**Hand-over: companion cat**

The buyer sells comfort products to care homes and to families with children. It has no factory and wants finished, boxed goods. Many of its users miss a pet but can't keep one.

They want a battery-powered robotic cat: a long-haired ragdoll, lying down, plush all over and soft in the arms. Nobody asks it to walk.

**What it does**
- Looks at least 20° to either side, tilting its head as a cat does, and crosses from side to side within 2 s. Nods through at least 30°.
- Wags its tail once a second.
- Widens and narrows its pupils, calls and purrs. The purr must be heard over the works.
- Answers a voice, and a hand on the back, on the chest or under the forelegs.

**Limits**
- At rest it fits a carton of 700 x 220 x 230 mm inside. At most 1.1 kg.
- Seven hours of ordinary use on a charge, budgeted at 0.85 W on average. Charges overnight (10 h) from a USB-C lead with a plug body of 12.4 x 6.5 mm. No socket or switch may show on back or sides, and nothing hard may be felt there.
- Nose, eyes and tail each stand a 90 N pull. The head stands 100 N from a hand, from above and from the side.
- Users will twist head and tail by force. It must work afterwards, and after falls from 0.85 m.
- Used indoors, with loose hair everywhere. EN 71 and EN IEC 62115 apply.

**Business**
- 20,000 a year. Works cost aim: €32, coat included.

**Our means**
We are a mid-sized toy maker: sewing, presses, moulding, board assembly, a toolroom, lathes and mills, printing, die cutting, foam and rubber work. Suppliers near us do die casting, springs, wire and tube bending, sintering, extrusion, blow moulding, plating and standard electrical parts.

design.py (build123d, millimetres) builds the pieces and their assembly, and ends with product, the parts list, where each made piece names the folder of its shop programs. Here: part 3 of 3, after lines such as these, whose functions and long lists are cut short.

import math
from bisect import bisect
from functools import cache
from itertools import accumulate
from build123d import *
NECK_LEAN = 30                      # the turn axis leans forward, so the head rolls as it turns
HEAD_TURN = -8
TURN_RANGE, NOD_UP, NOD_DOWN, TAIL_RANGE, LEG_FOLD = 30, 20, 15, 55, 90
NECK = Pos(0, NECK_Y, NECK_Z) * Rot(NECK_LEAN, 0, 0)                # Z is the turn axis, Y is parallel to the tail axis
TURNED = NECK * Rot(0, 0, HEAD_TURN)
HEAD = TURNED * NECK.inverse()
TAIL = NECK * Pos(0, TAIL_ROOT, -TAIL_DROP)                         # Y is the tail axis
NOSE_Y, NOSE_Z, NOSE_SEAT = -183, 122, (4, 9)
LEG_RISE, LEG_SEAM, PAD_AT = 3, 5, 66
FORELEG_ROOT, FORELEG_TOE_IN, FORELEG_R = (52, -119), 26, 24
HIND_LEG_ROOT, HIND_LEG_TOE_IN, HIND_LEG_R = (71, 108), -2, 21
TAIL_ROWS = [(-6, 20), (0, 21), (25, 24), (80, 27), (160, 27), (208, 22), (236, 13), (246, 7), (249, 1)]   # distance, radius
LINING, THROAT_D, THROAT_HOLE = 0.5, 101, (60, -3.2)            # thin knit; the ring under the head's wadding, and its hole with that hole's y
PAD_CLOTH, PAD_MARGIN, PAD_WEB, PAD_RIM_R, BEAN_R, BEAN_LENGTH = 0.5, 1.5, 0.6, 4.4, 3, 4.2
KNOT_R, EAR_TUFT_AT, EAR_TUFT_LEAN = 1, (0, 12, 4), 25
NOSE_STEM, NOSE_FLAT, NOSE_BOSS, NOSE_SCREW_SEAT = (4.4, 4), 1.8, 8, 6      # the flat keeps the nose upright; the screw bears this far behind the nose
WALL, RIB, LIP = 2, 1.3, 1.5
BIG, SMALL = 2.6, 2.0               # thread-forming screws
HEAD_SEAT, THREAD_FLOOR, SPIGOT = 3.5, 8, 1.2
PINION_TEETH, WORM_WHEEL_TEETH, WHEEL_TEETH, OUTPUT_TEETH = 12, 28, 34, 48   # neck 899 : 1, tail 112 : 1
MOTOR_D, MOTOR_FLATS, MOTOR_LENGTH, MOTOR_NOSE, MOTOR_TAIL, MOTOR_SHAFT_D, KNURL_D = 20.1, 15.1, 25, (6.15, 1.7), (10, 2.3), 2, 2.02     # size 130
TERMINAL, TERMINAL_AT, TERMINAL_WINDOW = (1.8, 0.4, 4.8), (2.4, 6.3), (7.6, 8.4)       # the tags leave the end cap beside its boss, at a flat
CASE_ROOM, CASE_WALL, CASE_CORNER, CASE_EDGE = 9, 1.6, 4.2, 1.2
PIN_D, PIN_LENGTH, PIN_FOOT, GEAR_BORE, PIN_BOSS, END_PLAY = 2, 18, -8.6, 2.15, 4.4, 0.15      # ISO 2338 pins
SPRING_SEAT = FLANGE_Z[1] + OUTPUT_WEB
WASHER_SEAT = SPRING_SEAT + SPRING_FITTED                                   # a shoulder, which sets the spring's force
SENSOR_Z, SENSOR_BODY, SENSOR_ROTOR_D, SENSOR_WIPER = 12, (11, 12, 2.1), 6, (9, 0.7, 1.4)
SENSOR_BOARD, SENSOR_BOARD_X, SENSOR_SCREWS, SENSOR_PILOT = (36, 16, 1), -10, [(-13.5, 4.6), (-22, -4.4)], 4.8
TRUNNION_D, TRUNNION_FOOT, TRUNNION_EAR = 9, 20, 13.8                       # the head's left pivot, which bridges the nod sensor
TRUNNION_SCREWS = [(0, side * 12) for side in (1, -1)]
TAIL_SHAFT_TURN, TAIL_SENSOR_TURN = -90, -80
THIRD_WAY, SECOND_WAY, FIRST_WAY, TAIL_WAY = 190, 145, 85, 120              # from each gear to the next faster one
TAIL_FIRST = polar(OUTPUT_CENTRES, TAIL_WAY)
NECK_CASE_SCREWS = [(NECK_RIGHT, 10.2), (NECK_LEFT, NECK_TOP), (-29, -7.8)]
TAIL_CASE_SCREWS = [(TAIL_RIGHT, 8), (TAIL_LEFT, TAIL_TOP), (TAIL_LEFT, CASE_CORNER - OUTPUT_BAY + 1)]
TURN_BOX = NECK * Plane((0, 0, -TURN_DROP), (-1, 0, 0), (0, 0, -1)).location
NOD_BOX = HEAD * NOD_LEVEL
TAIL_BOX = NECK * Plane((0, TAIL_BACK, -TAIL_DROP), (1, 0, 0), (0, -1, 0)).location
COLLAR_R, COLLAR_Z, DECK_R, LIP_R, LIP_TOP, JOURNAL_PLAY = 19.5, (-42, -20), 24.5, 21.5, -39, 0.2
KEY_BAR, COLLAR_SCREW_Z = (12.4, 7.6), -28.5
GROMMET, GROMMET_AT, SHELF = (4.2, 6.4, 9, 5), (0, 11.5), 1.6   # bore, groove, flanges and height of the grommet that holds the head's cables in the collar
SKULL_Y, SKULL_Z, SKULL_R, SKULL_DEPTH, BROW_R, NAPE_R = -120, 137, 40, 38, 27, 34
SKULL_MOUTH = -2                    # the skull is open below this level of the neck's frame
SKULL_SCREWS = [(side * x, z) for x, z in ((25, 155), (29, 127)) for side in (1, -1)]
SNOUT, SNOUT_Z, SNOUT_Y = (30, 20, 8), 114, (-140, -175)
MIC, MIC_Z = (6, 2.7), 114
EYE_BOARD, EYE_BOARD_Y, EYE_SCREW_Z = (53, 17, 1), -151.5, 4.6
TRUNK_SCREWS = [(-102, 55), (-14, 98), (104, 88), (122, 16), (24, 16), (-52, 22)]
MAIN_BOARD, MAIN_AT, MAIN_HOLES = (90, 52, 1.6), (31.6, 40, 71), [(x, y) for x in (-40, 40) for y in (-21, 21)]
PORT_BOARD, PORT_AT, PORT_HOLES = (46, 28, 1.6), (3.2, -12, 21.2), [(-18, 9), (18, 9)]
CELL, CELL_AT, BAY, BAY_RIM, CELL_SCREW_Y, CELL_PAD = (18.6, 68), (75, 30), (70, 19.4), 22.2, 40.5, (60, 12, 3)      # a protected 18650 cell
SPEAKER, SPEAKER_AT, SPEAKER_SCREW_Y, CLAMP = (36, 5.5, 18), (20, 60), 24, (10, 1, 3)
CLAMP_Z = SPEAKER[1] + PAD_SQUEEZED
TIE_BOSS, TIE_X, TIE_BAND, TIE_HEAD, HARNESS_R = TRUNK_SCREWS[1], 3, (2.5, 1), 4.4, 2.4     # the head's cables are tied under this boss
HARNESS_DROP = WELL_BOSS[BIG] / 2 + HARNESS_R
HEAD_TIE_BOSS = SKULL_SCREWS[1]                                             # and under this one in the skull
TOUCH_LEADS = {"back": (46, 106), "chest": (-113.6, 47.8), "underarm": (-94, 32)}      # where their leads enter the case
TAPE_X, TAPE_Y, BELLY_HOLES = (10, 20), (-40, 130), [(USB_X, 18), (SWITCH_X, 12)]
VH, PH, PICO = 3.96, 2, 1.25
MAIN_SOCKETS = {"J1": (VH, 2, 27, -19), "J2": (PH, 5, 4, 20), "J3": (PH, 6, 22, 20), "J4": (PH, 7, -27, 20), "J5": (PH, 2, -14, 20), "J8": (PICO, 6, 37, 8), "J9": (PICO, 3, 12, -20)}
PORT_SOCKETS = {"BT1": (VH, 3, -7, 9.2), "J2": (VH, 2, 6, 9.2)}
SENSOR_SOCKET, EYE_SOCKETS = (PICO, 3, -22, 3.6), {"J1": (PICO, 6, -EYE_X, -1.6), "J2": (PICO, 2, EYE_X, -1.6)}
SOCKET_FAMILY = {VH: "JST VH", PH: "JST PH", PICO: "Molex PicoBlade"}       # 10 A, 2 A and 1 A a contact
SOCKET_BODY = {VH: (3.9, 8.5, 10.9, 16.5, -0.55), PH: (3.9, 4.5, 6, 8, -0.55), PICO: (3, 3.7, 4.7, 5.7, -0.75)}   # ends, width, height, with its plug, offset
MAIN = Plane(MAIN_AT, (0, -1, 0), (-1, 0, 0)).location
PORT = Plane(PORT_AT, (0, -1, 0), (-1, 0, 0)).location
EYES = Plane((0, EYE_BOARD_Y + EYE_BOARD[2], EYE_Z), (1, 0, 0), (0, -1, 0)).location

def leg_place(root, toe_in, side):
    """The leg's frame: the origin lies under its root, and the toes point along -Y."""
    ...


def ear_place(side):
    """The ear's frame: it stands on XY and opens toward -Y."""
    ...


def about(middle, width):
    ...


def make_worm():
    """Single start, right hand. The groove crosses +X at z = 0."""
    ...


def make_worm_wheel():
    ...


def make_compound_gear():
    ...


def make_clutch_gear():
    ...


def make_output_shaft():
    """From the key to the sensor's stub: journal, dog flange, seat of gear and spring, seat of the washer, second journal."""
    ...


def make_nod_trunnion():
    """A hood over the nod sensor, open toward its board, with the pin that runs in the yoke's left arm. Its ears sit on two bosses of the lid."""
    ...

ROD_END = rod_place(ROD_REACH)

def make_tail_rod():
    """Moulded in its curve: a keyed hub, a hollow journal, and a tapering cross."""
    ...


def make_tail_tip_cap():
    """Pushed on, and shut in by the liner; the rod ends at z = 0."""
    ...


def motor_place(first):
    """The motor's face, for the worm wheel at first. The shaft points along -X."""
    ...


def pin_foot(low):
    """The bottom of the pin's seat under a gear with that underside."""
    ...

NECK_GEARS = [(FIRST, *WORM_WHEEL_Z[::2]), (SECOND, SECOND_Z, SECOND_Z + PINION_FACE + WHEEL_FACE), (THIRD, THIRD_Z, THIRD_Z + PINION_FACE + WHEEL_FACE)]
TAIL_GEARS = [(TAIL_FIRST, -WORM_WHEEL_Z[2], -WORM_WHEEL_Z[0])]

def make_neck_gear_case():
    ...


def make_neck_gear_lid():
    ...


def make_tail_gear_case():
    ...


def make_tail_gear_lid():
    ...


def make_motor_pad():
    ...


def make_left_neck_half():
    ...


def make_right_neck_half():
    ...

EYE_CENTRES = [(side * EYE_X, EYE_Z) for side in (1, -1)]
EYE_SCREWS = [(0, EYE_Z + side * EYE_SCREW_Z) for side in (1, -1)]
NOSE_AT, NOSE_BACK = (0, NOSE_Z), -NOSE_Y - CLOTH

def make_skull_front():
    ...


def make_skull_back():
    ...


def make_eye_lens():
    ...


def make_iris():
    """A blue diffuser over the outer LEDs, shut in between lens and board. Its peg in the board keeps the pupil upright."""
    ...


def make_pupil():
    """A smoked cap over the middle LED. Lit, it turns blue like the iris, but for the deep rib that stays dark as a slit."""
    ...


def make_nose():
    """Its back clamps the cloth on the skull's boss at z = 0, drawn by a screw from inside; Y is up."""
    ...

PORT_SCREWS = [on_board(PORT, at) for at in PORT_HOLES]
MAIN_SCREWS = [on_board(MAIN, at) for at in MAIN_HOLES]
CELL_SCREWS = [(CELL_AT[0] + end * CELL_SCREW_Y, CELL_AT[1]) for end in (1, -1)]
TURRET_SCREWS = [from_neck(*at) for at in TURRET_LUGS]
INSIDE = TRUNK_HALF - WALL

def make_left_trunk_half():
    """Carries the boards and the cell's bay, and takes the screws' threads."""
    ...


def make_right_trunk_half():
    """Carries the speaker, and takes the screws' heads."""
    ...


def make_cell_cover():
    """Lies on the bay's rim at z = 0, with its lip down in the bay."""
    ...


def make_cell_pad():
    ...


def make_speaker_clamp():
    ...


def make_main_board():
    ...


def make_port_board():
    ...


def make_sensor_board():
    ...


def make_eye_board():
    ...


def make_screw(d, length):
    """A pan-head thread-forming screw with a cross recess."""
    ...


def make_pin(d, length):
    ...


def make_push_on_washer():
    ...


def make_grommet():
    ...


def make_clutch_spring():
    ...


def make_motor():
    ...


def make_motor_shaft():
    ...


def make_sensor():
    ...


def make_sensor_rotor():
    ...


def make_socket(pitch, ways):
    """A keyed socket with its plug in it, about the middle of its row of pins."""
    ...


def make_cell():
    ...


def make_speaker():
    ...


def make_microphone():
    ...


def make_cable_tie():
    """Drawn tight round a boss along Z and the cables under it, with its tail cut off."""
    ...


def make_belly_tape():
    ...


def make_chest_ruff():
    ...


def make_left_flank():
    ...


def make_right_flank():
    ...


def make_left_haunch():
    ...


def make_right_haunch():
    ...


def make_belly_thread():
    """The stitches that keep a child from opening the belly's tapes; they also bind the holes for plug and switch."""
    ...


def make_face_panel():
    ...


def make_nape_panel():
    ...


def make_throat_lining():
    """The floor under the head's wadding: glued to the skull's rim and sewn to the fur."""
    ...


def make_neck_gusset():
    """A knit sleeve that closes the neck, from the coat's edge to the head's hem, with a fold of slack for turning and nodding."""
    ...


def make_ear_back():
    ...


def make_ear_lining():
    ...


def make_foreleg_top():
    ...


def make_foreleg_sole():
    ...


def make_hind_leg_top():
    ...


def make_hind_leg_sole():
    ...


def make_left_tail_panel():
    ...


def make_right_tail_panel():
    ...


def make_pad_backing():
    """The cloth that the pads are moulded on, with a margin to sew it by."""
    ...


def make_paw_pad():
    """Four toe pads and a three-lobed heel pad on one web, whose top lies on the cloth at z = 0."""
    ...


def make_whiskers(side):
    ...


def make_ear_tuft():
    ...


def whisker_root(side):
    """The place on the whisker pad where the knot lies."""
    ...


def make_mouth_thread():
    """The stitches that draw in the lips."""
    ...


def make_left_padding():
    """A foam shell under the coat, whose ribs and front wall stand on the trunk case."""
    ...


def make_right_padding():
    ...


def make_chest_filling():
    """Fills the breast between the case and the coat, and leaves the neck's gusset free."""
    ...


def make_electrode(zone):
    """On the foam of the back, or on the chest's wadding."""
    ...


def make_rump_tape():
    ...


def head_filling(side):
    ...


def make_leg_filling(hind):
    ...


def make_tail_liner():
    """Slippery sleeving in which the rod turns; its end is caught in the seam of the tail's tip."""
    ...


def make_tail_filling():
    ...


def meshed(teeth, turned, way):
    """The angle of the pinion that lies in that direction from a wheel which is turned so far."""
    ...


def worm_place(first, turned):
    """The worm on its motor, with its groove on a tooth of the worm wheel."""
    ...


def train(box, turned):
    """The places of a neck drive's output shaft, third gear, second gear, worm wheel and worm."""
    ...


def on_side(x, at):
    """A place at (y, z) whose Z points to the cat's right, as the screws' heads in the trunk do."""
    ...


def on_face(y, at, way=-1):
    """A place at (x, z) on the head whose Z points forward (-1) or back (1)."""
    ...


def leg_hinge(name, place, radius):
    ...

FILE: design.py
def spot(place, *point):
    return [round(v, 3) for v in (place * Pos(*point)).position]


def way_of(place, *way):
    return [round(v, 5) for v in (place * Pos(*way)).position - place.position]


NECK_BOXES = [TURN_BOX, NOD_BOX]
OUTPUTS, THIRDS, SECONDS, FIRSTS, WORMS = (list(places) for places in zip(train(TURN_BOX, -HEAD_TURN), train(NOD_BOX, NECK_LEAN)))
TAIL_FIRST_TURN = meshed(OUTPUT_TEETH, TAIL_SHAFT_TURN, TAIL_WAY)
OUTPUTS.append(TAIL_BOX * Rot(0, 0, TAIL_SHAFT_TURN))
FIRSTS.append(TAIL_BOX * Pos(*TAIL_FIRST) * Rot(0, 0, TAIL_FIRST_TURN))
WORMS.append(TAIL_BOX * worm_place(TAIL_FIRST, TAIL_FIRST_TURN))
DRIVES = [(TURN_BOX, NECK_GEARS, NECK_CASE_SCREWS), (NOD_BOX, NECK_GEARS, NECK_CASE_SCREWS), (TAIL_BOX, TAIL_GEARS, TAIL_CASE_SCREWS)]
MOTORS = [box * motor_place(gears[0][0]).location for box, gears, _ in DRIVES]
SENSORS = [box * Pos(0, 0, SENSOR_Z) for box in (*NECK_BOXES, TAIL_BOX * Rot(0, 0, TAIL_SENSOR_TURN))]
TIES = [Plane((TIE_X, *TIE_BOSS), (0, 1, 0), (1, 0, 0)).location, on_face(SKULL_Y - TIE_X, HEAD_TIE_BOSS)]
FORELEGS = [leg_place(FORELEG_ROOT, FORELEG_TOE_IN, side) for side in (1, -1)]
HIND_LEGS = [leg_place(HIND_LEG_ROOT, HIND_LEG_TOE_IN, side) for side in (1, -1)]
PAWS = [place * Pos(0, -PAD_AT, 0.15 - PAD_CLOTH) for place in FORELEGS + HIND_LEGS]
EYE_PLACES = [on_face(EYE_BOARD_Y, at) * Rot(0, 0, turn) for at, turn in zip(EYE_CENTRES, (0, 180))]
NOSE = on_face(NOSE_Y, NOSE_AT)
MIC_PLACE = on_face(SNOUT_Y[1] + WALL, (0, MIC_Z))
SPEAKER_PLACE = Plane((-INSIDE, *SPEAKER_AT), (0, 1, 0), (1, 0, 0)).location
CELL_X = INSIDE - CELL[0] / 2
# Every socket, in the order of its copies: its board, pitch, ways and place
SOCKETS = [(f"{board} {ref}", pitch, ways, place * Pos(x, y) * turn) for board, place, turn, sockets in (
    ("Main board-1", MAIN * Pos(0, 0, MAIN_BOARD[2]), Pos(), MAIN_SOCKETS), ("Port board-1", PORT * Pos(0, 0, PORT_BOARD[2]), Pos(), PORT_SOCKETS),
    *((f"Sensor board-{n}", place * Pos(0, 0, SENSOR_BOARD[2]), Pos(), {"J1": SENSOR_SOCKET}) for n, place in enumerate(SENSORS, 1)),
    ("Eye board-1", HEAD * EYES, Rot(0, 180, 0), EYE_SOCKETS)) for ref, (pitch, ways, x, y) in sockets.items()]
SOCKET_NAMES = {(VH, 2): "Power connector", (VH, 3): "Cell connector", (PH, 5): "Turn connector", (PH, 6): "Nod connector", (PH, 7): "Tail connector", (PH, 2): "Speaker connector",
                (PICO, 2): "Microphone connector", (PICO, 3): "Signal connector", (PICO, 6): "Eye connector"}


def sockets(pitch, ways):
    socket = make_socket(pitch, ways)
    return [place * socket for _, *kind, place in SOCKETS if kind == [pitch, ways]]


def sockets_on(board):
    """The names of the sockets' copies on that board."""
    return [f"{SOCKET_NAMES[s[1:3]]}-{sum(other[1:3] == s[1:3] for other in SOCKETS[:k + 1])}" for k, s in enumerate(SOCKETS) if s[0].startswith(board)]


def plug(name, body, pin=None):
    """Where a lead leaves a plug, at that pin or in its middle, and the point that it runs straight to."""
    _, pitch, ways, place = next(s for s in SOCKETS if s[0] == name)
    return [(body, spot(place, (pin - (ways + 1) / 2) * pitch if pin else 0, 0, SOCKET_BODY[pitch][3] + out)) for out in (0, 1.5)]


def terminal(motor, body, side):
    return [(body, spot(MOTORS[motor], side * TERMINAL_AT[0], -TERMINAL_AT[1], -MOTOR_LENGTH - TERMINAL[2] + 0.5))]


def via(body, place, *points, shift=(0, 0, 0)):
    return [(body, spot(place * Pos(*shift), *point)) for point in points]


def harness(across, up):
    """The way of the head's cable that has this place in the bundle: through the skull's tie, a loop for nodding, the collar's grommet and arch, a loop for turning, and the trunk's tie."""
    tied = [[(0, -HARNESS_DROP, way * z) for z in (-TIE_X, TIE_X)] for way in (-1, 1)]
    middle = (via("head", TIES[1], *tied[0]) + via("head", HEAD, (-25, -109, 148), (-27, -100, 144.5), (-26, -98, 137))
              + via("neck", TURNED, (-18, 13.5, 1), (-13.5, 14, -10), (-3.5, 12, -18.5), *((*GROMMET_AT, z) for z in about(COLLAR_SCREW_Z, GROMMET[3] + 1)[::-1]), (0, 14, -39), (0, 21, -42))
              + via("frame", NECK, (-1, 40, -42)) + via("frame", Pos(), (-9, -40, 99), (-21, -34, 94), (-25, -24, 92), (-18, -15.5, 91.5)) + via("frame", TIES[0], *tied[1]))
    points, side, stops = [Vector(point) for _, point in middle], Plane(HEAD).x_dir, []
    for k, (body, _) in enumerate(middle):
        way = heading(points, k)
        side = (side - way * side.dot(way)).normalized()
        stops.append((body, spot(Pos(points[k] + side * across + side.cross(way) * up), 0, 0, 0)))
    return stops


def heading(points, k):
    """A cable passes each of its points in the direction from the one neighbour to the other."""
    return (((points[k] - points[k - 1]).normalized() if k else Vector()) + ((points[k + 1] - points[k]).normalized() if k + 1 < len(points) else Vector())).normalized()


def cable(d, colour, stops):
    points = [Vector(point) for _, point in stops]
    return {"d": d, "finish": colour + " rubber", "through": [[body, point, [round(v, 3) for v in heading(points, k)]] for k, (body, point) in enumerate(stops)]}


def copies(name, *numbers):
    return [f"{name}-{n}" for n in numbers]


def put(names, way=None, travel=40, **more):
    return {"put": [names] if isinstance(names, str) else names, **({"from": way, "travel": travel} if way else {}), **more}


def group(name, *steps):
    return {"group": name, "steps": list(steps)}


def motor_steps(n, up):
    """The motor with its worm, laid into the open case."""
    return [group(f"motor {n}", put([f"Motor-{n}", f"Motor shaft-{n}"]), put(f"Worm-{n}", way_of(MOTORS[n - 1], 0, 0, 1), 15)), put(f"@motor {n}", up)]


def drive_steps(name, n, kind, pins, gears):
    """A gearbox, loaded from above: pins, shaft with its clutch, the other gears, motor, lid and sensor."""
    up, down = (way_of(DRIVES[n - 1][0], 0, 0, way) for way in (1, -1))
    case, lid = (f"{kind} gear {half}-{n if kind == 'Neck' else 1}" for half in ("case", "lid"))
    return group(name, put(case), put([*copies("Gear pin", *pins), f"Motor pad-{2 * n - 1}"], up),
                 *(put(copy, up) for copy in (f"Output shaft-{n}", f"Clutch gear-{n}", gears[0], f"Clutch spring-{n}", f"Push-on washer-{n}", *gears[1:])),
                 *motor_steps(n, up), group(f"lid {n}", put(lid), put(f"Motor pad-{2 * n}", down)), put(f"@lid {n}", up), put(copies("Case screw", 3 * n - 2, 3 * n - 1, 3 * n), up),
                 group(f"sensor {n}", put(f"Sensor board-{n}"), put([f"Position sensor-{n}", f"Sensor rotor-{n}"], up), put(sockets_on(f"Sensor board-{n}"), up)),
                 put(f"@sensor {n}", up), put(copies("Small board screw", 2 * n - 1, 2 * n), up))


def neck_drive(name, n):
    return drive_steps(name, n, "Neck", range(3 * n - 2, 3 * n + 1), [f"Compound gear-{2 * n}", f"Worm wheel-{n}", f"Compound gear-{2 * n - 1}"])


def ear_steps(n, place):
    front = way_of(place, 0, -1, 0)
    return [group(f"ear {n}", put(f"Ear back-{n}"), put(f"Ear lining-{n}", front, 20), put(f"Ear tuft-{n}", front, 20)), put(f"@ear {n}", way_of(place, 0, 0, 1), 20)]


def leg_steps(kind, n, pad, way):
    name = f"{kind} {n}"
    return [group(f"pad {pad}", put(f"Pad backing-{pad}"), put(f"Paw pad-{pad}", [0, 0, -1], 10)),
            group(name, put(f"{kind} sole-{n}"), put(f"@pad {pad}", [0, 0, -1], 10), put(f"{kind} filling-{n}", [0, 0, 1], 50), put(f"{kind} top-{n}", [0, 0, 1], 50)), put(f"@{name}", way, 120)]


if __name__ == "__main__":
    neck_case, neck_lid, worm, worm_wheel, compound, clutch, shaft = make_neck_gear_case(), make_neck_gear_lid(), make_worm(), make_worm_wheel(), make_compound_gear(), make_clutch_gear(), make_output_shaft()
    motor, motor_shaft, motor_pad, spring, washer = make_motor(), make_motor_shaft(), make_motor_pad(), make_clutch_spring(), make_push_on_washer()
    sensor_board, sensor, sensor_rotor, gear_pin, tape = make_sensor_board(), make_sensor(), make_sensor_rotor(), make_pin(PIN_D, PIN_LENGTH), make_belly_tape()
    case_screw, small_screw, clamp_screw, shell_screw, board_screw = (make_screw(*size) for size in ((SMALL, 8), (SMALL, 5), (SMALL, 6), (BIG, 10), (BIG, 8)))
    lens, iris, pupil, ear_back, ear_lining = make_eye_lens(), make_iris(), make_pupil(), make_ear_back(), make_ear_lining()
    ear_tuft, paw_pad, pad_backing, tie = make_ear_tuft(), make_paw_pad(), make_pad_backing(), make_cable_tie()
    fore_top, fore_sole, fore_filling = make_foreleg_top(), make_foreleg_sole(), make_leg_filling(False)
    hind_top, hind_sole, hind_filling = make_hind_leg_top(), make_hind_leg_sole(), make_leg_filling(True)
    assembly = Compound(children=[
        make_left_trunk_half(),  # Left trunk half-1
        make_right_trunk_half(),  # Right trunk half-1
        *[box * neck_case for box in NECK_BOXES],  # Neck gear case
        *[box * neck_lid for box in NECK_BOXES],  # Neck gear lid
        TAIL_BOX * make_tail_gear_case(),  # Tail gear case-1
        TAIL_BOX * make_tail_gear_lid(),  # Tail gear lid-1
        *[place * motor for place in MOTORS],  # Motor
        *[place * motor_shaft for place in MOTORS],  # Motor shaft
        *[place * Pos(0, side * CASE_ROOM, -MOTOR_LENGTH / 2) * Rot(side * 90, 0, 90) * motor_pad for place in MOTORS for side in (-1, 1)],  # Motor pad
        *[place * worm for place in WORMS],  # Worm
        *[box * Pos(*at, pin_foot(low)) * gear_pin for box, gears, _ in DRIVES for at, low, _ in gears],  # Gear pin
        *[place * Rot(over, 0, 0) * worm_wheel for place, over in zip(FIRSTS, (0, 0, 180))],  # Worm wheel
        *[place * compound for pair in zip(SECONDS, THIRDS) for place in pair],  # Compound gear
        *[place * shaft for place in OUTPUTS],  # Output shaft
        *[place * clutch for place in OUTPUTS],  # Clutch gear
        *[place * Pos(0, 0, SPRING_SEAT) * spring for place in OUTPUTS],  # Clutch spring
        *[place * Pos(0, 0, WASHER_SEAT) * washer for place in OUTPUTS],  # Push-on washer
        *[box * Pos(*at, HEAD_SEAT) * case_screw for box, _, screws in DRIVES for at in screws],  # Case screw
        *[place * sensor_board for place in SENSORS],  # Sensor board
        *[place * Pos(0, 0, SENSOR_BOARD[2]) * sensor for place in SENSORS],  # Position sensor
        *[place * Pos(0, 0, SENSOR_Z + SENSOR_BOARD[2]) * sensor_rotor for place in OUTPUTS],  # Sensor rotor
        *[place * Pos(*at, SENSOR_BOARD[2]) * small_screw for place in SENSORS for at in SENSOR_SCREWS],  # Small board screw
        NOD_BOX * make_nod_trunnion(),  # Nod trunnion-1
        TAIL * make_tail_rod(),  # Tail rod-1
        TAIL * ROD_END * make_tail_tip_cap(),  # Tail tip cap-1
        TURNED * make_left_neck_half(),  # Left neck half-1
        TURNED * make_right_neck_half(),  # Right neck half-1
        TURNED * Pos(*GROMMET_AT, COLLAR_SCREW_Z) * make_grommet(),  # Grommet-1
        HEAD * make_skull_front(),  # Skull front-1
        HEAD * make_skull_back(),  # Skull back-1
        *[place * lens for place in EYE_PLACES],  # Eye lens
        *[place * iris for place in EYE_PLACES],  # Iris
        *[place * pupil for place in EYE_PLACES],  # Pupil
        HEAD * EYES * make_eye_board(),  # Eye board-1
        *[on_face(EYE_BOARD_Y + EYE_BOARD[2], at, 1) * small_screw for at in EYE_SCREWS],  # Small board screw
        MIC_PLACE * make_microphone(),  # Microphone-1
        MAIN * make_main_board(),  # Main board-1
        PORT * make_port_board(),  # Port board-1
        *sockets(VH, 2),  # Power connector
        *sockets(VH, 3),  # Cell connector
        *sockets(PH, 5),  # Turn connector
        *sockets(PH, 6),  # Nod connector
        *sockets(PH, 7),  # Tail connector
        *sockets(PH, 2),  # Speaker connector
        *sockets(PICO, 2),  # Microphone connector
        *sockets(PICO, 3),  # Signal connector
        *sockets(PICO, 6),  # Eye connector
        Pos(CELL_X, *CELL_AT) * Rot(90, 0, 0) * make_cell(),  # Cell-1
        on_side(BAY_RIM, CELL_AT) * make_cell_cover(),  # Cell cover-1
        on_side(BAY_RIM + CELL_PAD[2], CELL_AT) * make_cell_pad(),  # Cell pad-1
        SPEAKER_PLACE * make_speaker(),  # Speaker-1
        SPEAKER_PLACE * Pos(0, 0, CLAMP_Z) * make_speaker_clamp(),  # Speaker clamp-1
        SPEAKER_PLACE * Pos(0, 0, CLAMP_Z) * Rot(180, 0, 0) * motor_pad,  # Motor pad-7
        *[SPEAKER_PLACE * Pos(end * SPEAKER_SCREW_Y, 0, CLAMP_Z + CLAMP[1]) * clamp_screw for end in (1, -1)],  # Clamp screw
        *[NOD_BOX * Pos(*at, TRUNNION_EAR) * clamp_screw for at in TRUNNION_SCREWS],  # Clamp screw
        on_face(NOSE_Y + NOSE_SCREW_SEAT, NOSE_AT, 1) * clamp_screw,  # Clamp screw
        *[on_side(MAIN_AT[0] - MAIN_BOARD[2], at) * board_screw for at in MAIN_SCREWS],  # Board screw
        *[on_side(PORT_AT[0] - PORT_BOARD[2], at) * board_screw for at in PORT_SCREWS],  # Board screw
        *[on_side(BAY_RIM - WALL, at) * board_screw for at in CELL_SCREWS],  # Board screw
        *[on_side(-HEAD_SEAT, at) * shell_screw for at in TRUNK_SCREWS],  # Shell screw
        *[on_face(SKULL_Y + HEAD_SEAT, at, 1) * shell_screw for at in SKULL_SCREWS],  # Shell screw

        TURNED * on_side(-HEAD_SEAT, (0, COLLAR_SCREW_Z)) * shell_screw,  # Shell screw
        *[on_side(-HEAD_SEAT, at) * shell_screw for at in TURRET_SCREWS],  # Shell screw
        *[place * tie for place in TIES],  # Cable tie
        make_electrode("back"),  # Back electrode-1
        make_electrode("chest"),  # Chest electrode-1
        make_electrode("underarm"),  # Underarm electrode-1
        *[Pos(side * sum(TAPE_X) / 2, 0, 0) * tape for side in (1, -1)],  # Belly tape
        make_rump_tape(),  # Rump tape-1
        make_chest_filling(),  # Chest filling-1
        make_left_padding(),  # Left padding-1
        make_right_padding(),  # Right padding-1
        HEAD * head_filling(1),  # Face filling-1
        HEAD * head_filling(-1),  # Nape filling-1
        TAIL * make_tail_liner(),  # Tail liner-1
        TAIL * make_tail_filling(),  # Tail filling-1
        NECK * make_chest_ruff(),  # Chest ruff-1
        NECK * make_left_flank(),  # Left flank-1
        NECK * make_right_flank(),  # Right flank-1
        NECK * make_left_haunch(),  # Left haunch-1
        NECK * make_right_haunch(),  # Right haunch-1
        NECK * make_belly_thread(),  # Belly thread-1
        TURNED * make_face_panel(),  # Face panel-1
        TURNED * make_nape_panel(),  # Nape panel-1
        TURNED * Pos(0, 0, SKULL_MOUTH - LINING) * make_throat_lining(),  # Throat lining-1
        NECK * make_neck_gusset(),  # Neck gusset-1
        *[HEAD * ear_place(side) * ear_back for side in (1, -1)],  # Ear back
        *[HEAD * ear_place(side) * ear_lining for side in (1, -1)],  # Ear lining
        *[HEAD * ear_place(side) * Pos(EAR_TUFT_AT) * Rot(0, side * EAR_TUFT_LEAN, 0) * ear_tuft for side in (1, -1)],  # Ear tuft
        NOSE * make_nose(),  # Nose-1
        HEAD * make_mouth_thread(),  # Mouth thread-1
        HEAD * whisker_root(1) * make_whiskers(1),  # Left whiskers-1
        HEAD * whisker_root(-1) * make_whiskers(-1),  # Right whiskers-1
        *[place * fore_top for place in FORELEGS],  # Foreleg top
        *[place * fore_sole for place in FORELEGS],  # Foreleg sole
        *[place * fore_filling for place in FORELEGS],  # Foreleg filling
        *[place * hind_top for place in HIND_LEGS],  # Hind leg top
        *[place * hind_sole for place in HIND_LEGS],  # Hind leg sole
        *[place * hind_filling for place in HIND_LEGS],  # Hind leg filling
        *[place * pad_backing for place in PAWS],  # Pad backing
        *[place * paw_pad for place in PAWS],  # Paw pad
        TAIL * make_left_tail_panel(),  # Left tail panel-1
        TAIL * make_right_tail_panel(),  # Right tail panel-1
    ])

    WHITE, BROWN, IVORY = "#f7f6f4 fabric", "#4a382e fabric", "#eee8d4 plastic"
    MADE = {
        ("ABS", IVORY): ["Left trunk half", "Right trunk half", "Neck gear case", "Neck gear lid", "Tail gear case", "Tail gear lid", "Nod trunnion", "Cell cover"],
        ("ABS", "white plastic"): ["Skull front", "Skull back"],
        ("ABS", "#d98d6e plastic"): ["Nose"],
        ("acetal (POM)", "white plastic"): ["Worm wheel", "Compound gear", "Clutch gear", "Tail rod", "Left neck half", "Right neck half"],
        ("PA6-GF30", "black plastic"): ["Output shaft"],
        ("TPE", "white rubber"): ["Tail tip cap"],
        ("acrylic", "clear"): ["Eye lens"],
        ("acrylic", "#00a2f0 plastic"): ["Iris"],
        ("acrylic", "#040c18 plastic"): ["Pupil"],
        ("silicone", "#f08a72 rubber"): ["Paw pad"],
        ("foam", "dark grey rubber"): ["Motor pad", "Cell pad"],
        ("foam", "#f4f2ec rubber"): ["Left padding", "Right padding"],
        ("brass C360", "brass"): ["Worm"],
        ("spring steel", "steel"): ["Clutch spring"],
        ("galvanised steel DX51D", "zinc steel"): ["Speaker clamp"],
        ("FR4", "green plastic"): ["Main board", "Port board", "Sensor board", "Eye board"],
        ("fabric", WHITE): ["Chest ruff", "Left flank", "Right flank", "Left haunch", "Right haunch", "Face panel", "Nape panel", "Ear lining", "Foreleg top", "Foreleg sole", "Hind leg top", "Hind leg sole", "Pad backing", "Throat lining"],
        ("fabric", BROWN): ["Ear back", "Left tail panel", "Right tail panel"]}
    MOTOR = "brushed DC motor 130, 3.7 V 0.3 A, 6000 rpm at 0.8 mN m, stall 0.9 A, with 18.5 mm knurled shaft, PTC and 100 nF suppressor"
    SENSOR = "rotary position sensor Murata SV01, 10k, 4 mm D hole"
    FIBRE = {"bought": "thermally bonded polyester wadding, 20 g a litre", "material": "felt", "finish": WHITE}
    TOUCH_CLOTH = {"bought": "self-adhesive nickel-copper conductive cloth 0.2, with a crimped lead", "material": "fabric", "finish": "#8d8f91 fabric"}
    TUFT = {"bought": "PET filament 0.3, five knotted", "material": "PET", "finish": "white plastic", "grams": 0.04, "flexible": True}
    pieces = {name: {"folder": name.lower().replace(" ", "_"), "material": material, "finish": finish} for (material, finish), names in MADE.items() for name in names} | {
        "Motor": {"bought": MOTOR, "material": "steel DC01", "finish": "zinc steel", "grams": 16},
        "Motor shaft": {"bought": MOTOR, "material": "stainless steel 420", "finish": "steel", "grams": 1},
        "Position sensor": {"bought": SENSOR, "material": "PBT-GF30", "finish": "black plastic", "grams": 0.3},
        "Sensor rotor": {"bought": SENSOR, "material": "PBT-GF30", "finish": "white plastic", "grams": 0.1},
        "Cell": {"bought": "lithium-ion cell 18650, 3.7 V 2000 mAh 4 A, with protection, thermistor and leads", "material": "steel DC01", "finish": "#2d62b8 plastic", "grams": 46},
        "Speaker": {"bought": "loudspeaker 36 mm, 8 ohm 1 W", "material": "ABS", "finish": "#1f6f50 plastic", "grams": 8},
        "Microphone": {"bought": "electret microphone 6 x 2.7, with leads", "material": "aluminium 5052-H32", "finish": "aluminium", "grams": 0.3},
        "Push-on washer": {"bought": "Starlock push-on clip for a 6 mm shaft", "material": "spring steel", "finish": "blackened steel", "grams": 0.4},
        "Grommet": {"bought": "split rubber grommet, 4.2 bore, for a 6.4 hole", "material": "rubber EPDM", "finish": "black rubber", "grams": 0.3},
        "Neck gusset": {"bought": "tubular rib knit, 100 across, 200 g/m2", "material": "fabric", "finish": WHITE, "grams": 3.7},
        "Tail liner": {"bought": "braided PET sleeving 10 mm", "material": "fabric", "finish": WHITE, "grams": 1.5},
        "Mouth thread": {"bought": "embroidery thread 0.8", "material": "fabric", "finish": "#b98a78 fabric", "grams": 0.02},
        "Belly thread": {"bought": "polyester sewing thread 0.4, doubled", "material": "fabric", "finish": WHITE, "grams": 0.3},
        "Rump tape": {"bought": "hook-and-loop tape 20 mm", "material": "fabric", "finish": WHITE, "grams": 1.2},
        "Belly tape": {"bought": "hook-and-loop tape 10 mm, self-adhesive hook side", "material": "fabric", "finish": WHITE, "grams": 1.5},
        "Cable tie": {"bought": "cable tie 2.5 x 100", "material": "PA6", "finish": "white plastic", "grams": 0.2, "flexible": True},
        "Left whiskers": TUFT, "Right whiskers": TUFT, "Ear tuft": TUFT | {"grams": 0.02},
        "Gear pin": {"bought": "ISO2338 2x18"},
        "Case screw": {"bought": "TAPPING 2x8"}, "Small board screw": {"bought": "TAPPING 2x5"}, "Clamp screw": {"bought": "TAPPING 2x6"},
        "Shell screw": {"bought": "TAPPING 2.6x10"}, "Board screw": {"bought": "TAPPING 2.6x8"}}
    pieces |= {name: {"bought": f"{SOCKET_FAMILY[pitch]} {ways}-way socket with plug", "material": "PA6", "finish": "white plastic", "grams": round(ways * (0.7 if pitch == VH else 0.12), 1)}
               for (pitch, ways), name in SOCKET_NAMES.items()}
    pieces |= {f"{zone} electrode": TOUCH_CLOTH | {"grams": grams} for zone, grams in (("Back", 0.8), ("Chest", 0.3), ("Underarm", 0.3))}
    pieces |= {f"{part} filling": FIBRE | {"grams": grams} for part, grams in (("Face", 2.3), ("Nape", 1.8), ("Chest", 6.3), ("Tail", 8), ("Foreleg", 2.6), ("Hind leg", 2))}

    LEG_BODIES = {f"{hand} {kind.lower()}": (kind, n, pad + n) for kind, pad in (("Foreleg", 0), ("Hind leg", 2)) for n, hand in ((1, "left"), (2, "right"))}
    ON_SHAFT = ("Output shaft", "Clutch gear", "Clutch spring", "Push-on washer", "Sensor rotor")
    bodies = {
        "frame": ["Left trunk half-1"],
        "neck": ["Left neck half-1", "Right neck half-1", "Shell screw-11", "Grommet-1", *(copy for name in ON_SHAFT for copy in copies(name, 1, 2))],
        "head": ["Skull front-1", "Skull back-1", "Neck gear case-2", "Neck gear lid-2", "Motor-2", *copies("Motor pad", 3, 4), *copies("Gear pin", 4, 5, 6), *copies("Case screw", 4, 5, 6),
                 "Sensor board-2", "Position sensor-2", *copies("Small board screw", 3, 4, 7, 8), *sockets_on("Sensor board-2"), "Eye board-1", *sockets_on("Eye board"), "Microphone-1",
                 *copies("Shell screw", 7, 8, 9, 10), *(copy for name in ("Eye lens", "Iris", "Pupil", "Ear back", "Ear lining", "Ear tuft") for copy in copies(name, 1, 2)),
                 "Face filling-1", "Nape filling-1", "Face panel-1", "Nape panel-1", "Throat lining-1", "Nose-1", "Mouth thread-1", "Left whiskers-1", "Right whiskers-1",
                 "Nod trunnion-1", *copies("Clamp screw", 3, 4, 5), "Cable tie-2"],
        "tail": [*(f"{name}-3" for name in ON_SHAFT), "Tail rod-1", "Tail tip cap-1", "Tail liner-1", "Tail filling-1", "Left tail panel-1", "Right tail panel-1"],
        **{name: [f"{kind} top-{n}", f"{kind} sole-{n}", f"{kind} filling-{n}", f"Pad backing-{pad}", f"Paw pad-{pad}"] for name, (kind, n, pad) in LEG_BODIES.items()}}
    joints = [      # the neck's ranges are the controller's; tabs and horns stop a forcing hand at OVERRUN beyond them
        {"name": "neck turn", "type": "hinge", "on": "frame", "moves": "neck", "at": spot(NECK, 0, 0, sum(COLLAR_Z) / 2), "axis": way_of(NECK, 0, 0, 1), "range": [-TURN_RANGE - HEAD_TURN, TURN_RANGE - HEAD_TURN]},
        {"name": "neck nod", "type": "hinge", "on": "neck", "moves": "head", "at": spot(NECK, 0, 0, 0), "axis": way_of(NOD_BOX, 0, 0, 1), "range": [-NOD_UP, NOD_DOWN]},
        # The tail's sensor sits behind its clutch, so the controller finds the middle again after a stall, a slip or a restart
        {"name": "tail", "type": "hinge", "on": "frame", "moves": "tail", "at": spot(TAIL_BOX, 0, 0, 0), "axis": way_of(TAIL_BOX, 0, 0, 1), "range": [-TAIL_RANGE, TAIL_RANGE]},
        *(leg_hinge(name, place, radius) | {"flexes": f"{kind} top-{n}"} for (name, (kind, n, _)), place, radius in zip(LEG_BODIES.items(), FORELEGS + HIND_LEGS, [FORELEG_R] * 2 + [HIND_LEG_R] * 2))]
    couples = []
    for k, (axis, carrier, sense) in enumerate((("neck turn", "frame", 1), ("neck nod", "head", 1), ("tail", "frame", -1))):
        n, last = k + 1, (axis, f"Clutch gear-{k + 1}", sense * OUTPUT_TEETH / PINION_TEETH)
        stages = [] if axis == "tail" else [("third gear", [f"Compound gear-{2 * n}"], THIRDS[k], -WHEEL_TEETH / PINION_TEETH), ("second gear", [f"Compound gear-{2 * n - 1}"], SECONDS[k], -WHEEL_TEETH / PINION_TEETH)]
        for stage, parts, place, ratio in [*stages, ("worm wheel", [f"Worm wheel-{n}"], FIRSTS[k], -WORM_WHEEL_TEETH), ("rotor", [f"Worm-{n}", f"Motor shaft-{n}"], MOTORS[k], None)]:
            name = f"{axis} {stage}"
            bodies[name] = parts
            joints.append({"name": name, "type": "hinge", "on": carrier, "moves": name, "at": spot(place, 0, 0, 0), "axis": way_of(place, 0, 0, 1)})
            couples.append({"follows": name, "drive": last[0], "ratio": last[2], "between": [parts[0], last[1]]})
            last = (name, parts[0], ratio)

    joins = [       # glue is cement at the eyes and a drop at face, microphone and linings; at pads, electrodes, tapes, padding and wadding it is adhesive tape that peels off
        *([f"Motor pad-{n}", half, "glue"] for n, half in enumerate(["Neck gear case-1", "Neck gear lid-1", "Neck gear case-2", "Neck gear lid-2", "Tail gear case-1", "Tail gear lid-1"], 1)),
        *([f"Gear pin-{n}", case, "press"] for n, case in enumerate(["Neck gear case-1"] * 3 + ["Neck gear case-2"] * 3 + ["Tail gear case-1"], 1)),
        *(join for n in (1, 2, 3) for join in ([f"Worm-{n}", f"Motor shaft-{n}", "press"], [f"Push-on washer-{n}", f"Output shaft-{n}", "clamp"], [f"Position sensor-{n}", f"Sensor board-{n}", "solder"])),
        *([socket, board, "solder"] for board in ("Main board-1", "Port board-1", *copies("Sensor board", 1, 2, 3), "Eye board-1") for socket in sockets_on(board)),
        ["Motor pad-7", "Speaker clamp-1", "glue"], ["Cable tie-1", "Left trunk half-1", "tie"], ["Cable tie-2", "Skull front-1", "tie"],
        ["Tail tip cap-1", "Tail rod-1", "press"], ["Microphone-1", "Skull front-1", "glue"], ["Cell pad-1", "Cell cover-1", "glue"],
        ["Chest filling-1", "Left trunk half-1", "glue"], ["Chest electrode-1", "Chest filling-1", "glue"], ["Underarm electrode-1", "Chest filling-1", "glue"],
        *(join for n, hand in ((1, "Left"), (2, "Right")) for join in (
            [f"Belly tape-{n}", f"{hand} trunk half-1", "glue"], [f"{hand} flank-1", f"Belly tape-{n}", "sew"], [f"{hand} haunch-1", "Rump tape-1", "sew"],
            [f"{hand} padding-1", f"{hand} trunk half-1", "glue"], ["Back electrode-1", f"{hand} padding-1", "glue"], [f"Pupil-{n}", f"Iris-{n}", "glue"], [f"Eye lens-{n}", "Skull front-1", "glue"],
            ["Chest ruff-1", f"{hand} flank-1", "sew"], [f"{hand} haunch-1", f"{hand} flank-1", "sew"], [f"{hand} whiskers-1", "Face panel-1", "sew"],
            [f"{hand} tail panel-1", f"{hand} haunch-1", "sew"], ["Tail liner-1", f"{hand} tail panel-1", "sew"],
            [f"Ear lining-{n}", f"Ear back-{n}", "sew"], [f"Ear lining-{n}", "Face panel-1", "sew"], [f"Ear lining-{n}", "Nape panel-1", "sew"], [f"Ear back-{n}", "Nape panel-1", "sew"],
            [f"Ear tuft-{n}", f"Ear lining-{n}", "sew"],
            [f"Foreleg top-{n}", "Chest ruff-1", "sew"], [f"Hind leg top-{n}", f"{hand} haunch-1", "sew"])),
        ["Left flank-1", "Right flank-1", "sew"], ["Left haunch-1", "Right haunch-1", "sew"],       # along the spine
        *(["Belly thread-1", cloth, "sew"] for cloth in ("Left flank-1", "Right flank-1", "Left haunch-1", "Right haunch-1", "Rump tape-1")),       # cut for service, then sewn again
        ["Left tail panel-1", "Right tail panel-1", "sew"], ["Face panel-1", "Skull front-1", "glue"], ["Nape panel-1", "Face panel-1", "sew"],
        *(["Neck gusset-1", cloth, "sew"] for cloth in ("Chest ruff-1", "Left flank-1", "Right flank-1", "Face panel-1", "Nape panel-1")),
        ["Mouth thread-1", "Face panel-1", "sew"], *(["Throat lining-1", *held] for held in (("Skull front-1", "glue"), ("Skull back-1", "glue"), ("Face panel-1", "sew"), ("Nape panel-1", "sew"))),
        ["Tail filling-1", "Tail liner-1", "glue"], ["Face filling-1", "Skull front-1", "glue"], ["Nape filling-1", "Skull back-1", "glue"],
        *(join for kind, n, pad in LEG_BODIES.values() for join in ([f"{kind} sole-{n}", f"{kind} top-{n}", "sew"], [f"Pad backing-{pad}", f"{kind} sole-{n}", "sew"], [f"Paw pad-{pad}", f"Pad backing-{pad}", "overmould"]))]

    # Rails: USB 5 V, 0.3 A, to the charger on the port board. Cell 3.7 V, 2.5 A with all motors at their limits and the speaker loud: by VH plugs (10 A) and 20 AWG leads,
    #   through the 3.5 A resettable fuse and the main switch's transistor, 0.15 ohm in all, to the main board. 3.3 V, 0.3 A, from its regulator.
    #   The drives rest once the cell is down to 3.5 V, so the controller keeps 3.1 V at the worst start.
    # Turn drive J2, nod drive J3, tail drive J4: pins 1 and 2 the motor, on a 26 AWG pair; pins 3 to 5 its sensor, to an analogue input. The bridges U3 and U4, of 2 A,
    #   chop each neck motor at 0.5 A and the tail's at 0.74 A. A motor whose sensor stands still is stopped within a second; its PTC backs that up.
    # Speaker J5: amplifier U5; its lead is long enough to plug in with the right half lying beside the left. Eye lights and microphone J8: Q1, Q2 and U6, six cores. Electrodes J9: touch inputs.
    # There is no brake and no stop button: the worms hold, and the main switch cuts the drives.
    WORLD, PAIR = Pos(), ((1, 1, "red"), (-1, 2, "black"))
    cables = [
        *(cable(1.6, colour, via("frame", WORLD, (27.5, CELL_AT[0] - CELL[1] / 2, 35.8), (27.5, 36, 35.8), (16, 22, 38), shift=(side * 1.7, 0, 0))
                + via("frame", WORLD, (-10, 13, 39), (-24, 8, 38), (-26, -2, 33), shift=(0, -side * 1.5, side * 1.5)) + plug("Port board-1 BT1", "frame", side + 2)[::-1])
          for side, colour in ((-1, "red"), (0, "black"), (1, "white"))),
        *(cable(1.6, colour, plug("Port board-1 J2", "frame", pin) + via("frame", WORLD, (-24, -17, 36), (-22, -11, 47), (-8, 4, 52), (4, 12, 52), shift=(0, side * 1.2, 0)) + plug("Main board-1 J1", "frame", pin)[::-1])
          for side, pin, colour in PAIR),
        *(cable(1.1, colour, terminal(0, "frame", side) + via("frame", NECK, (-25, 28, -51), (-28, 36, -55), (-24, 48, -61), shift=(0, -side * 1.5, side * 0.8)) + via("frame", WORLD, (-10, -8, 84), (10, 36, 91), shift=(0, side * 0.8, 0))
                + plug("Main board-1 J2", "frame", pin)[::-1]) for side, pin, colour in PAIR),
        *(cable(1.1, colour, terminal(1, "head", side) + via("head", HEAD, (-11, -86.5, 142), (-15, -91, 141), (-15, -104, 140), (-15, -126, 140), (-18.5, -132, 142), (-23.5, -131, 146.5), shift=(0, 0, -side * 1.2))
                + harness(0.3, -side * 1.45) + via("frame", WORLD, (12, -9, 92), (11, 4, 93), (11, 19, 92), shift=(0, 0, side * 0.7)) + plug("Main board-1 J3", "frame", pin)[::-1]) for side, pin, colour in PAIR),
        *(cable(1.1, colour, terminal(2, "frame", side) + via("frame", NECK, (39, 171, -171.6), (37, 159, -171), (27, 148, -168), shift=(0, 0, -side * 1.2)) + via("frame", WORLD, (12, 88, 68), (11, 77, 87), shift=(0, side * 0.8, 0))
                + plug("Main board-1 J4", "frame", pin)[::-1]) for side, pin, colour in PAIR),
        *(cable(1, colour, via("frame", SPEAKER_PLACE, (0, 12, 3.1), (0, 13, 9), shift=(side * 1.5, 0, 0))
                + via("frame", WORLD, (-27, 30, 76), (-24, 70, 66), (-22, 84, 50), (-20, 66, 36), (-18, 44, 50), (-12, 46, 76), (6, 53, 90), shift=(side * 0.8, side * 0.4, 0)) + plug("Main board-1 J5", "frame", pin)[::-1])
          for (side, pin, _), colour in zip(PAIR, ("yellow", "orange"))),
        cable(1.8, "green", plug("Sensor board-1 J1", "frame") + via("frame", WORLD, (20, -56, 48), (14, -30, 56), (8, 8, 76), (11, 24, 89)) + plug("Main board-1 J2", "frame", 4)[::-1]),
        cable(1.8, "green", plug("Sensor board-2 J1", "head") + via("head", HEAD, (24, -134, 121), (22.5, -141, 126), (22, -140, 136), (17.5, -132, 152), (8, -129, 160), (-8, -131, 160), (-15, -137, 155), (-22, -134.5, 149))
              + harness(1.1, 0) + via("frame", WORLD, (13, -9, 88), (11, 4, 87), (13, 14, 90)) + plug("Main board-1 J3", "frame", 4)[::-1]),
        cable(1.8, "green", plug("Sensor board-3 J1", "frame") + via("frame", WORLD, (1, 96, 41), (3, 84, 52), (5, 74, 78), (12, 68, 89)) + plug("Main board-1 J4", "frame", 4)[::-1]),
        cable(2.2, "blue", plug("Eye board-1 J1", "head") + harness(-0.9, 0) + via("frame", WORLD, (12, -10, 87), (14, -2, 81)) + plug("Main board-1 J8", "frame")[::-1]),
        *(cable(0.8, colour, via("head", MIC_PLACE, (0, 0, -MIC[1]), (1, 0.5, -10), shift=(side * 1.2, 0, 0)) + via("head", HEAD, (13, -147, 118), (19, -139, 124), (19, -138, 133), shift=(side * 0.6, 0, 0))
                + plug("Eye board-1 J2", "head", pin)[::-1]) for side, pin, colour in PAIR),
        *(cable(0.9, "purple", via("frame", WORLD, (0, *start), (0, *TOUCH_LEADS[zone]), *points) + plug("Main board-1 J9", "frame", pin)[::-1]) for zone, pin, start, points in (
            ("back", 1, (46, 120.5), ((0, 45, 96), (4, 38, 64), (14, 31, 52))), ("chest", 2, (-155.5, 58), ((0, -103, 46), (0, -80, 38), (6, -40, 43), (10, 22, 44))),
            ("underarm", 3, (-100, 21), ((0, -84, 36), (8, -40, 39), (12, 20, 42)))))]

    LEFT, RIGHT, DOWN = [1, 0, 0], [-1, 0, 0], [0, 0, -1]
    AHEAD, BEHIND, TAILWARD = way_of(HEAD, 0, -1, 0), way_of(HEAD, 0, 1, 0), way_of(TAIL, 0, 1, 0)
    NOD_LEFT, NOD_RIGHT, NECK_DOWN = way_of(HEAD, 1, 0, 0), way_of(HEAD, -1, 0, 0), way_of(NECK, 0, 0, -1)
    order = [
        group("tail drive", drive_steps("tail gearbox", 3, "Tail", [7], ["Worm wheel-3"]), put("@tail gearbox"), put("Tail rod-1", TAILWARD, 15), put("Tail tip cap-1", way_of(TAIL * ROD_END, 0, 0, 1), 15)),
        group("head", neck_drive("nod drive", 2), put("@nod drive"), put("Nod trunnion-1", NOD_LEFT), put(copies("Clamp screw", 3, 4), NOD_LEFT),
              put("Left neck half-1", NOD_LEFT), put("Grommet-1", NOD_RIGHT), put("Right neck half-1", NOD_RIGHT), put("Shell screw-11", NOD_RIGHT),
              group("face", put("Skull front-1"), put([*copies("Eye lens", 1, 2), "Microphone-1"], BEHIND, 60), put(copies("Iris", 1, 2), BEHIND, 50), put(copies("Pupil", 1, 2), BEHIND, 50),
                    group("eye board", put("Eye board-1"), put(sockets_on("Eye board"), BEHIND, 10)), put("@eye board", BEHIND), put(copies("Small board screw", 7, 8), BEHIND), put("Face filling-1", AHEAD, 70),
                    group("face panel", put("Face panel-1"), put(["Left whiskers-1", "Right whiskers-1", "Mouth thread-1"], AHEAD, 20)), put("@face panel", AHEAD, 100),
                    put("Nose-1", AHEAD, 15), put("Clamp screw-5", BEHIND, 70)),
              put("@face", AHEAD, 100), put("Cable tie-2", in_place="tied"), put("Skull back-1", BEHIND, 60), put(copies("Shell screw", 7, 8, 9, 10), BEHIND),
              put("Nape filling-1", BEHIND, 70), put("Throat lining-1", NECK_DOWN, 50), put("Nape panel-1", way_of(TURNED, 0, 1, 0), 70),
              neck_drive("turn drive", 1), put("@turn drive", NECK_DOWN, 15)),
        put("Left trunk half-1"), put("Cell-1", RIGHT, 60), group("cell cover", put("Cell cover-1"), put("Cell pad-1", LEFT, 10)), put("@cell cover", RIGHT),
        *(step for board in ("Main board", "Port board") for step in (group(board, put(f"{board}-1"), put(sockets_on(board), RIGHT, 15)), put(f"@{board}", RIGHT))),
        put(copies("Board screw", *range(1, 9)), RIGHT, 50), put("@tail drive", RIGHT, 60), put("@head", RIGHT, 90), put("Cable tie-1", in_place="tied"),
        group("right half", put("Right trunk half-1"), put("Speaker-1", LEFT, 50), group("speaker clamp", put("Speaker clamp-1"), put("Motor pad-7", RIGHT, 10)),
              put("@speaker clamp", LEFT, 50), put(copies("Clamp screw", 1, 2), LEFT, 50)), put("@right half", RIGHT, 60),
        put(copies("Shell screw", *range(1, 7), 12, 13), RIGHT, 55), put(copies("Belly tape", 1, 2), DOWN, 10),
        *ear_steps(1, HEAD * ear_place(1)), *ear_steps(2, HEAD * ear_place(-1)), put("Neck gusset-1", in_place="threaded"),     # stretched over the head
        put("Left padding-1", LEFT, 100), put("Right padding-1", RIGHT, 100), put("Chest filling-1", [0, -1, 0], 120),
        put("Back electrode-1", [0, 0, 1]), put("Chest electrode-1", [0, -1, 0]), put("Underarm electrode-1", [0, -0.5, -0.85]), put("Rump tape-1", [0, 0.7, -0.7]),
        put("Left flank-1", LEFT, 100), put("Right flank-1", RIGHT, 100), put("Left haunch-1", LEFT, 100), put("Right haunch-1", RIGHT, 100), put("Chest ruff-1", way_of(NECK, 0, -1, 0), 120),
        put("Tail liner-1", along="Tail rod-1"), put("Tail filling-1", along="Tail liner-1"), put("Left tail panel-1", LEFT), put("Right tail panel-1", RIGHT),
        *leg_steps("Foreleg", 1, 1, [0.3, -0.8, -0.5]), *leg_steps("Foreleg", 2, 2, [-0.3, -0.8, -0.5]), *leg_steps("Hind leg", 1, 3, [0.9, -0.2, -0.4]), *leg_steps("Hind leg", 2, 4, [-0.9, -0.2, -0.4]),
        put("Belly thread-1", DOWN, 10)]

    product = {
        "name": "Robotic ragdoll cat",
        "yearly": 20000,
        "pieces": pieces,
        "bodies": bodies,
        "joins": joins,
        "joints": joints,
        "couples": couples,
        "slings": [["Neck gusset-1", "frame", "head"], ["Left tail panel-1", "frame", "tail"], ["Right tail panel-1", "frame", "tail"]],
        "drives": [     # 6000 rpm and 0.8 mN m at the motor; the worm passes 38 % and each spur stage 90 %; the clutches set the neck's peak
            {"joint": "neck turn", "by": ["Motor-1", "Motor shaft-1"], "rated": 0.18, "peak": 0.3, "speed": 40},
            {"joint": "neck nod", "by": ["Motor-2", "Motor shaft-2"], "rated": 0.18, "peak": 0.3, "speed": 40},
            {"joint": "tail", "by": ["Motor-3", "Motor shaft-3"], "rated": 0.03, "peak": 0.1, "speed": 320}],
        "cables": cables,
        "order": order,
        "show": [
            {"light": True, "seconds": 0.4},
            {"move": {"neck turn": 34, "neck nod": -16, "tail": 50}, "seconds": 1.4},
            {"move": {"neck turn": 8, "neck nod": 10, "tail": -50}, "seconds": 1.1},
            {"move": {"neck turn": -20, "neck nod": -12, "tail": 50}, "seconds": 1.2},
            {"move": {"tail": -50}, "seconds": 0.6},
            {"move": {"tail": 50}, "seconds": 0.6},
            {"move": {"neck turn": 0, "neck nod": 0, "tail": 0}, "seconds": 0.9}],
        "spec": {"size": [620, 190, 200], "grams": 900, "volts": 3.7, "watts": 0.85, "run_hours": 7,
                 "loads": [     # a toy's pull test on nose, eye, tail rod and tail fur; a hand on the head, from above and from the side
                     {"on": "Nose-1", "newtons": 90, "way": AHEAD}, {"on": "Eye lens-1", "newtons": 90, "way": AHEAD}, {"on": "Tail rod-1", "newtons": 90, "way": TAILWARD, "at": spot(TAIL, 0, 0, 0)},
                     {"on": "Left tail panel-1", "newtons": 90, "way": TAILWARD, "at": spot(TAIL, TAIL_ROWS[1][1], 0, 0)},      # the fur slides on the rod, and pulls at its seam on the rump
                     *({"on": "Skull front-1", "newtons": 100, "way": way, "at": spot(HEAD, x, SKULL_Y - WALL, z)} for way, x, z in ((DOWN, 0, SKULL_Z + SKULL_R), (RIGHT, SKULL_R, SKULL_Z)))]}}
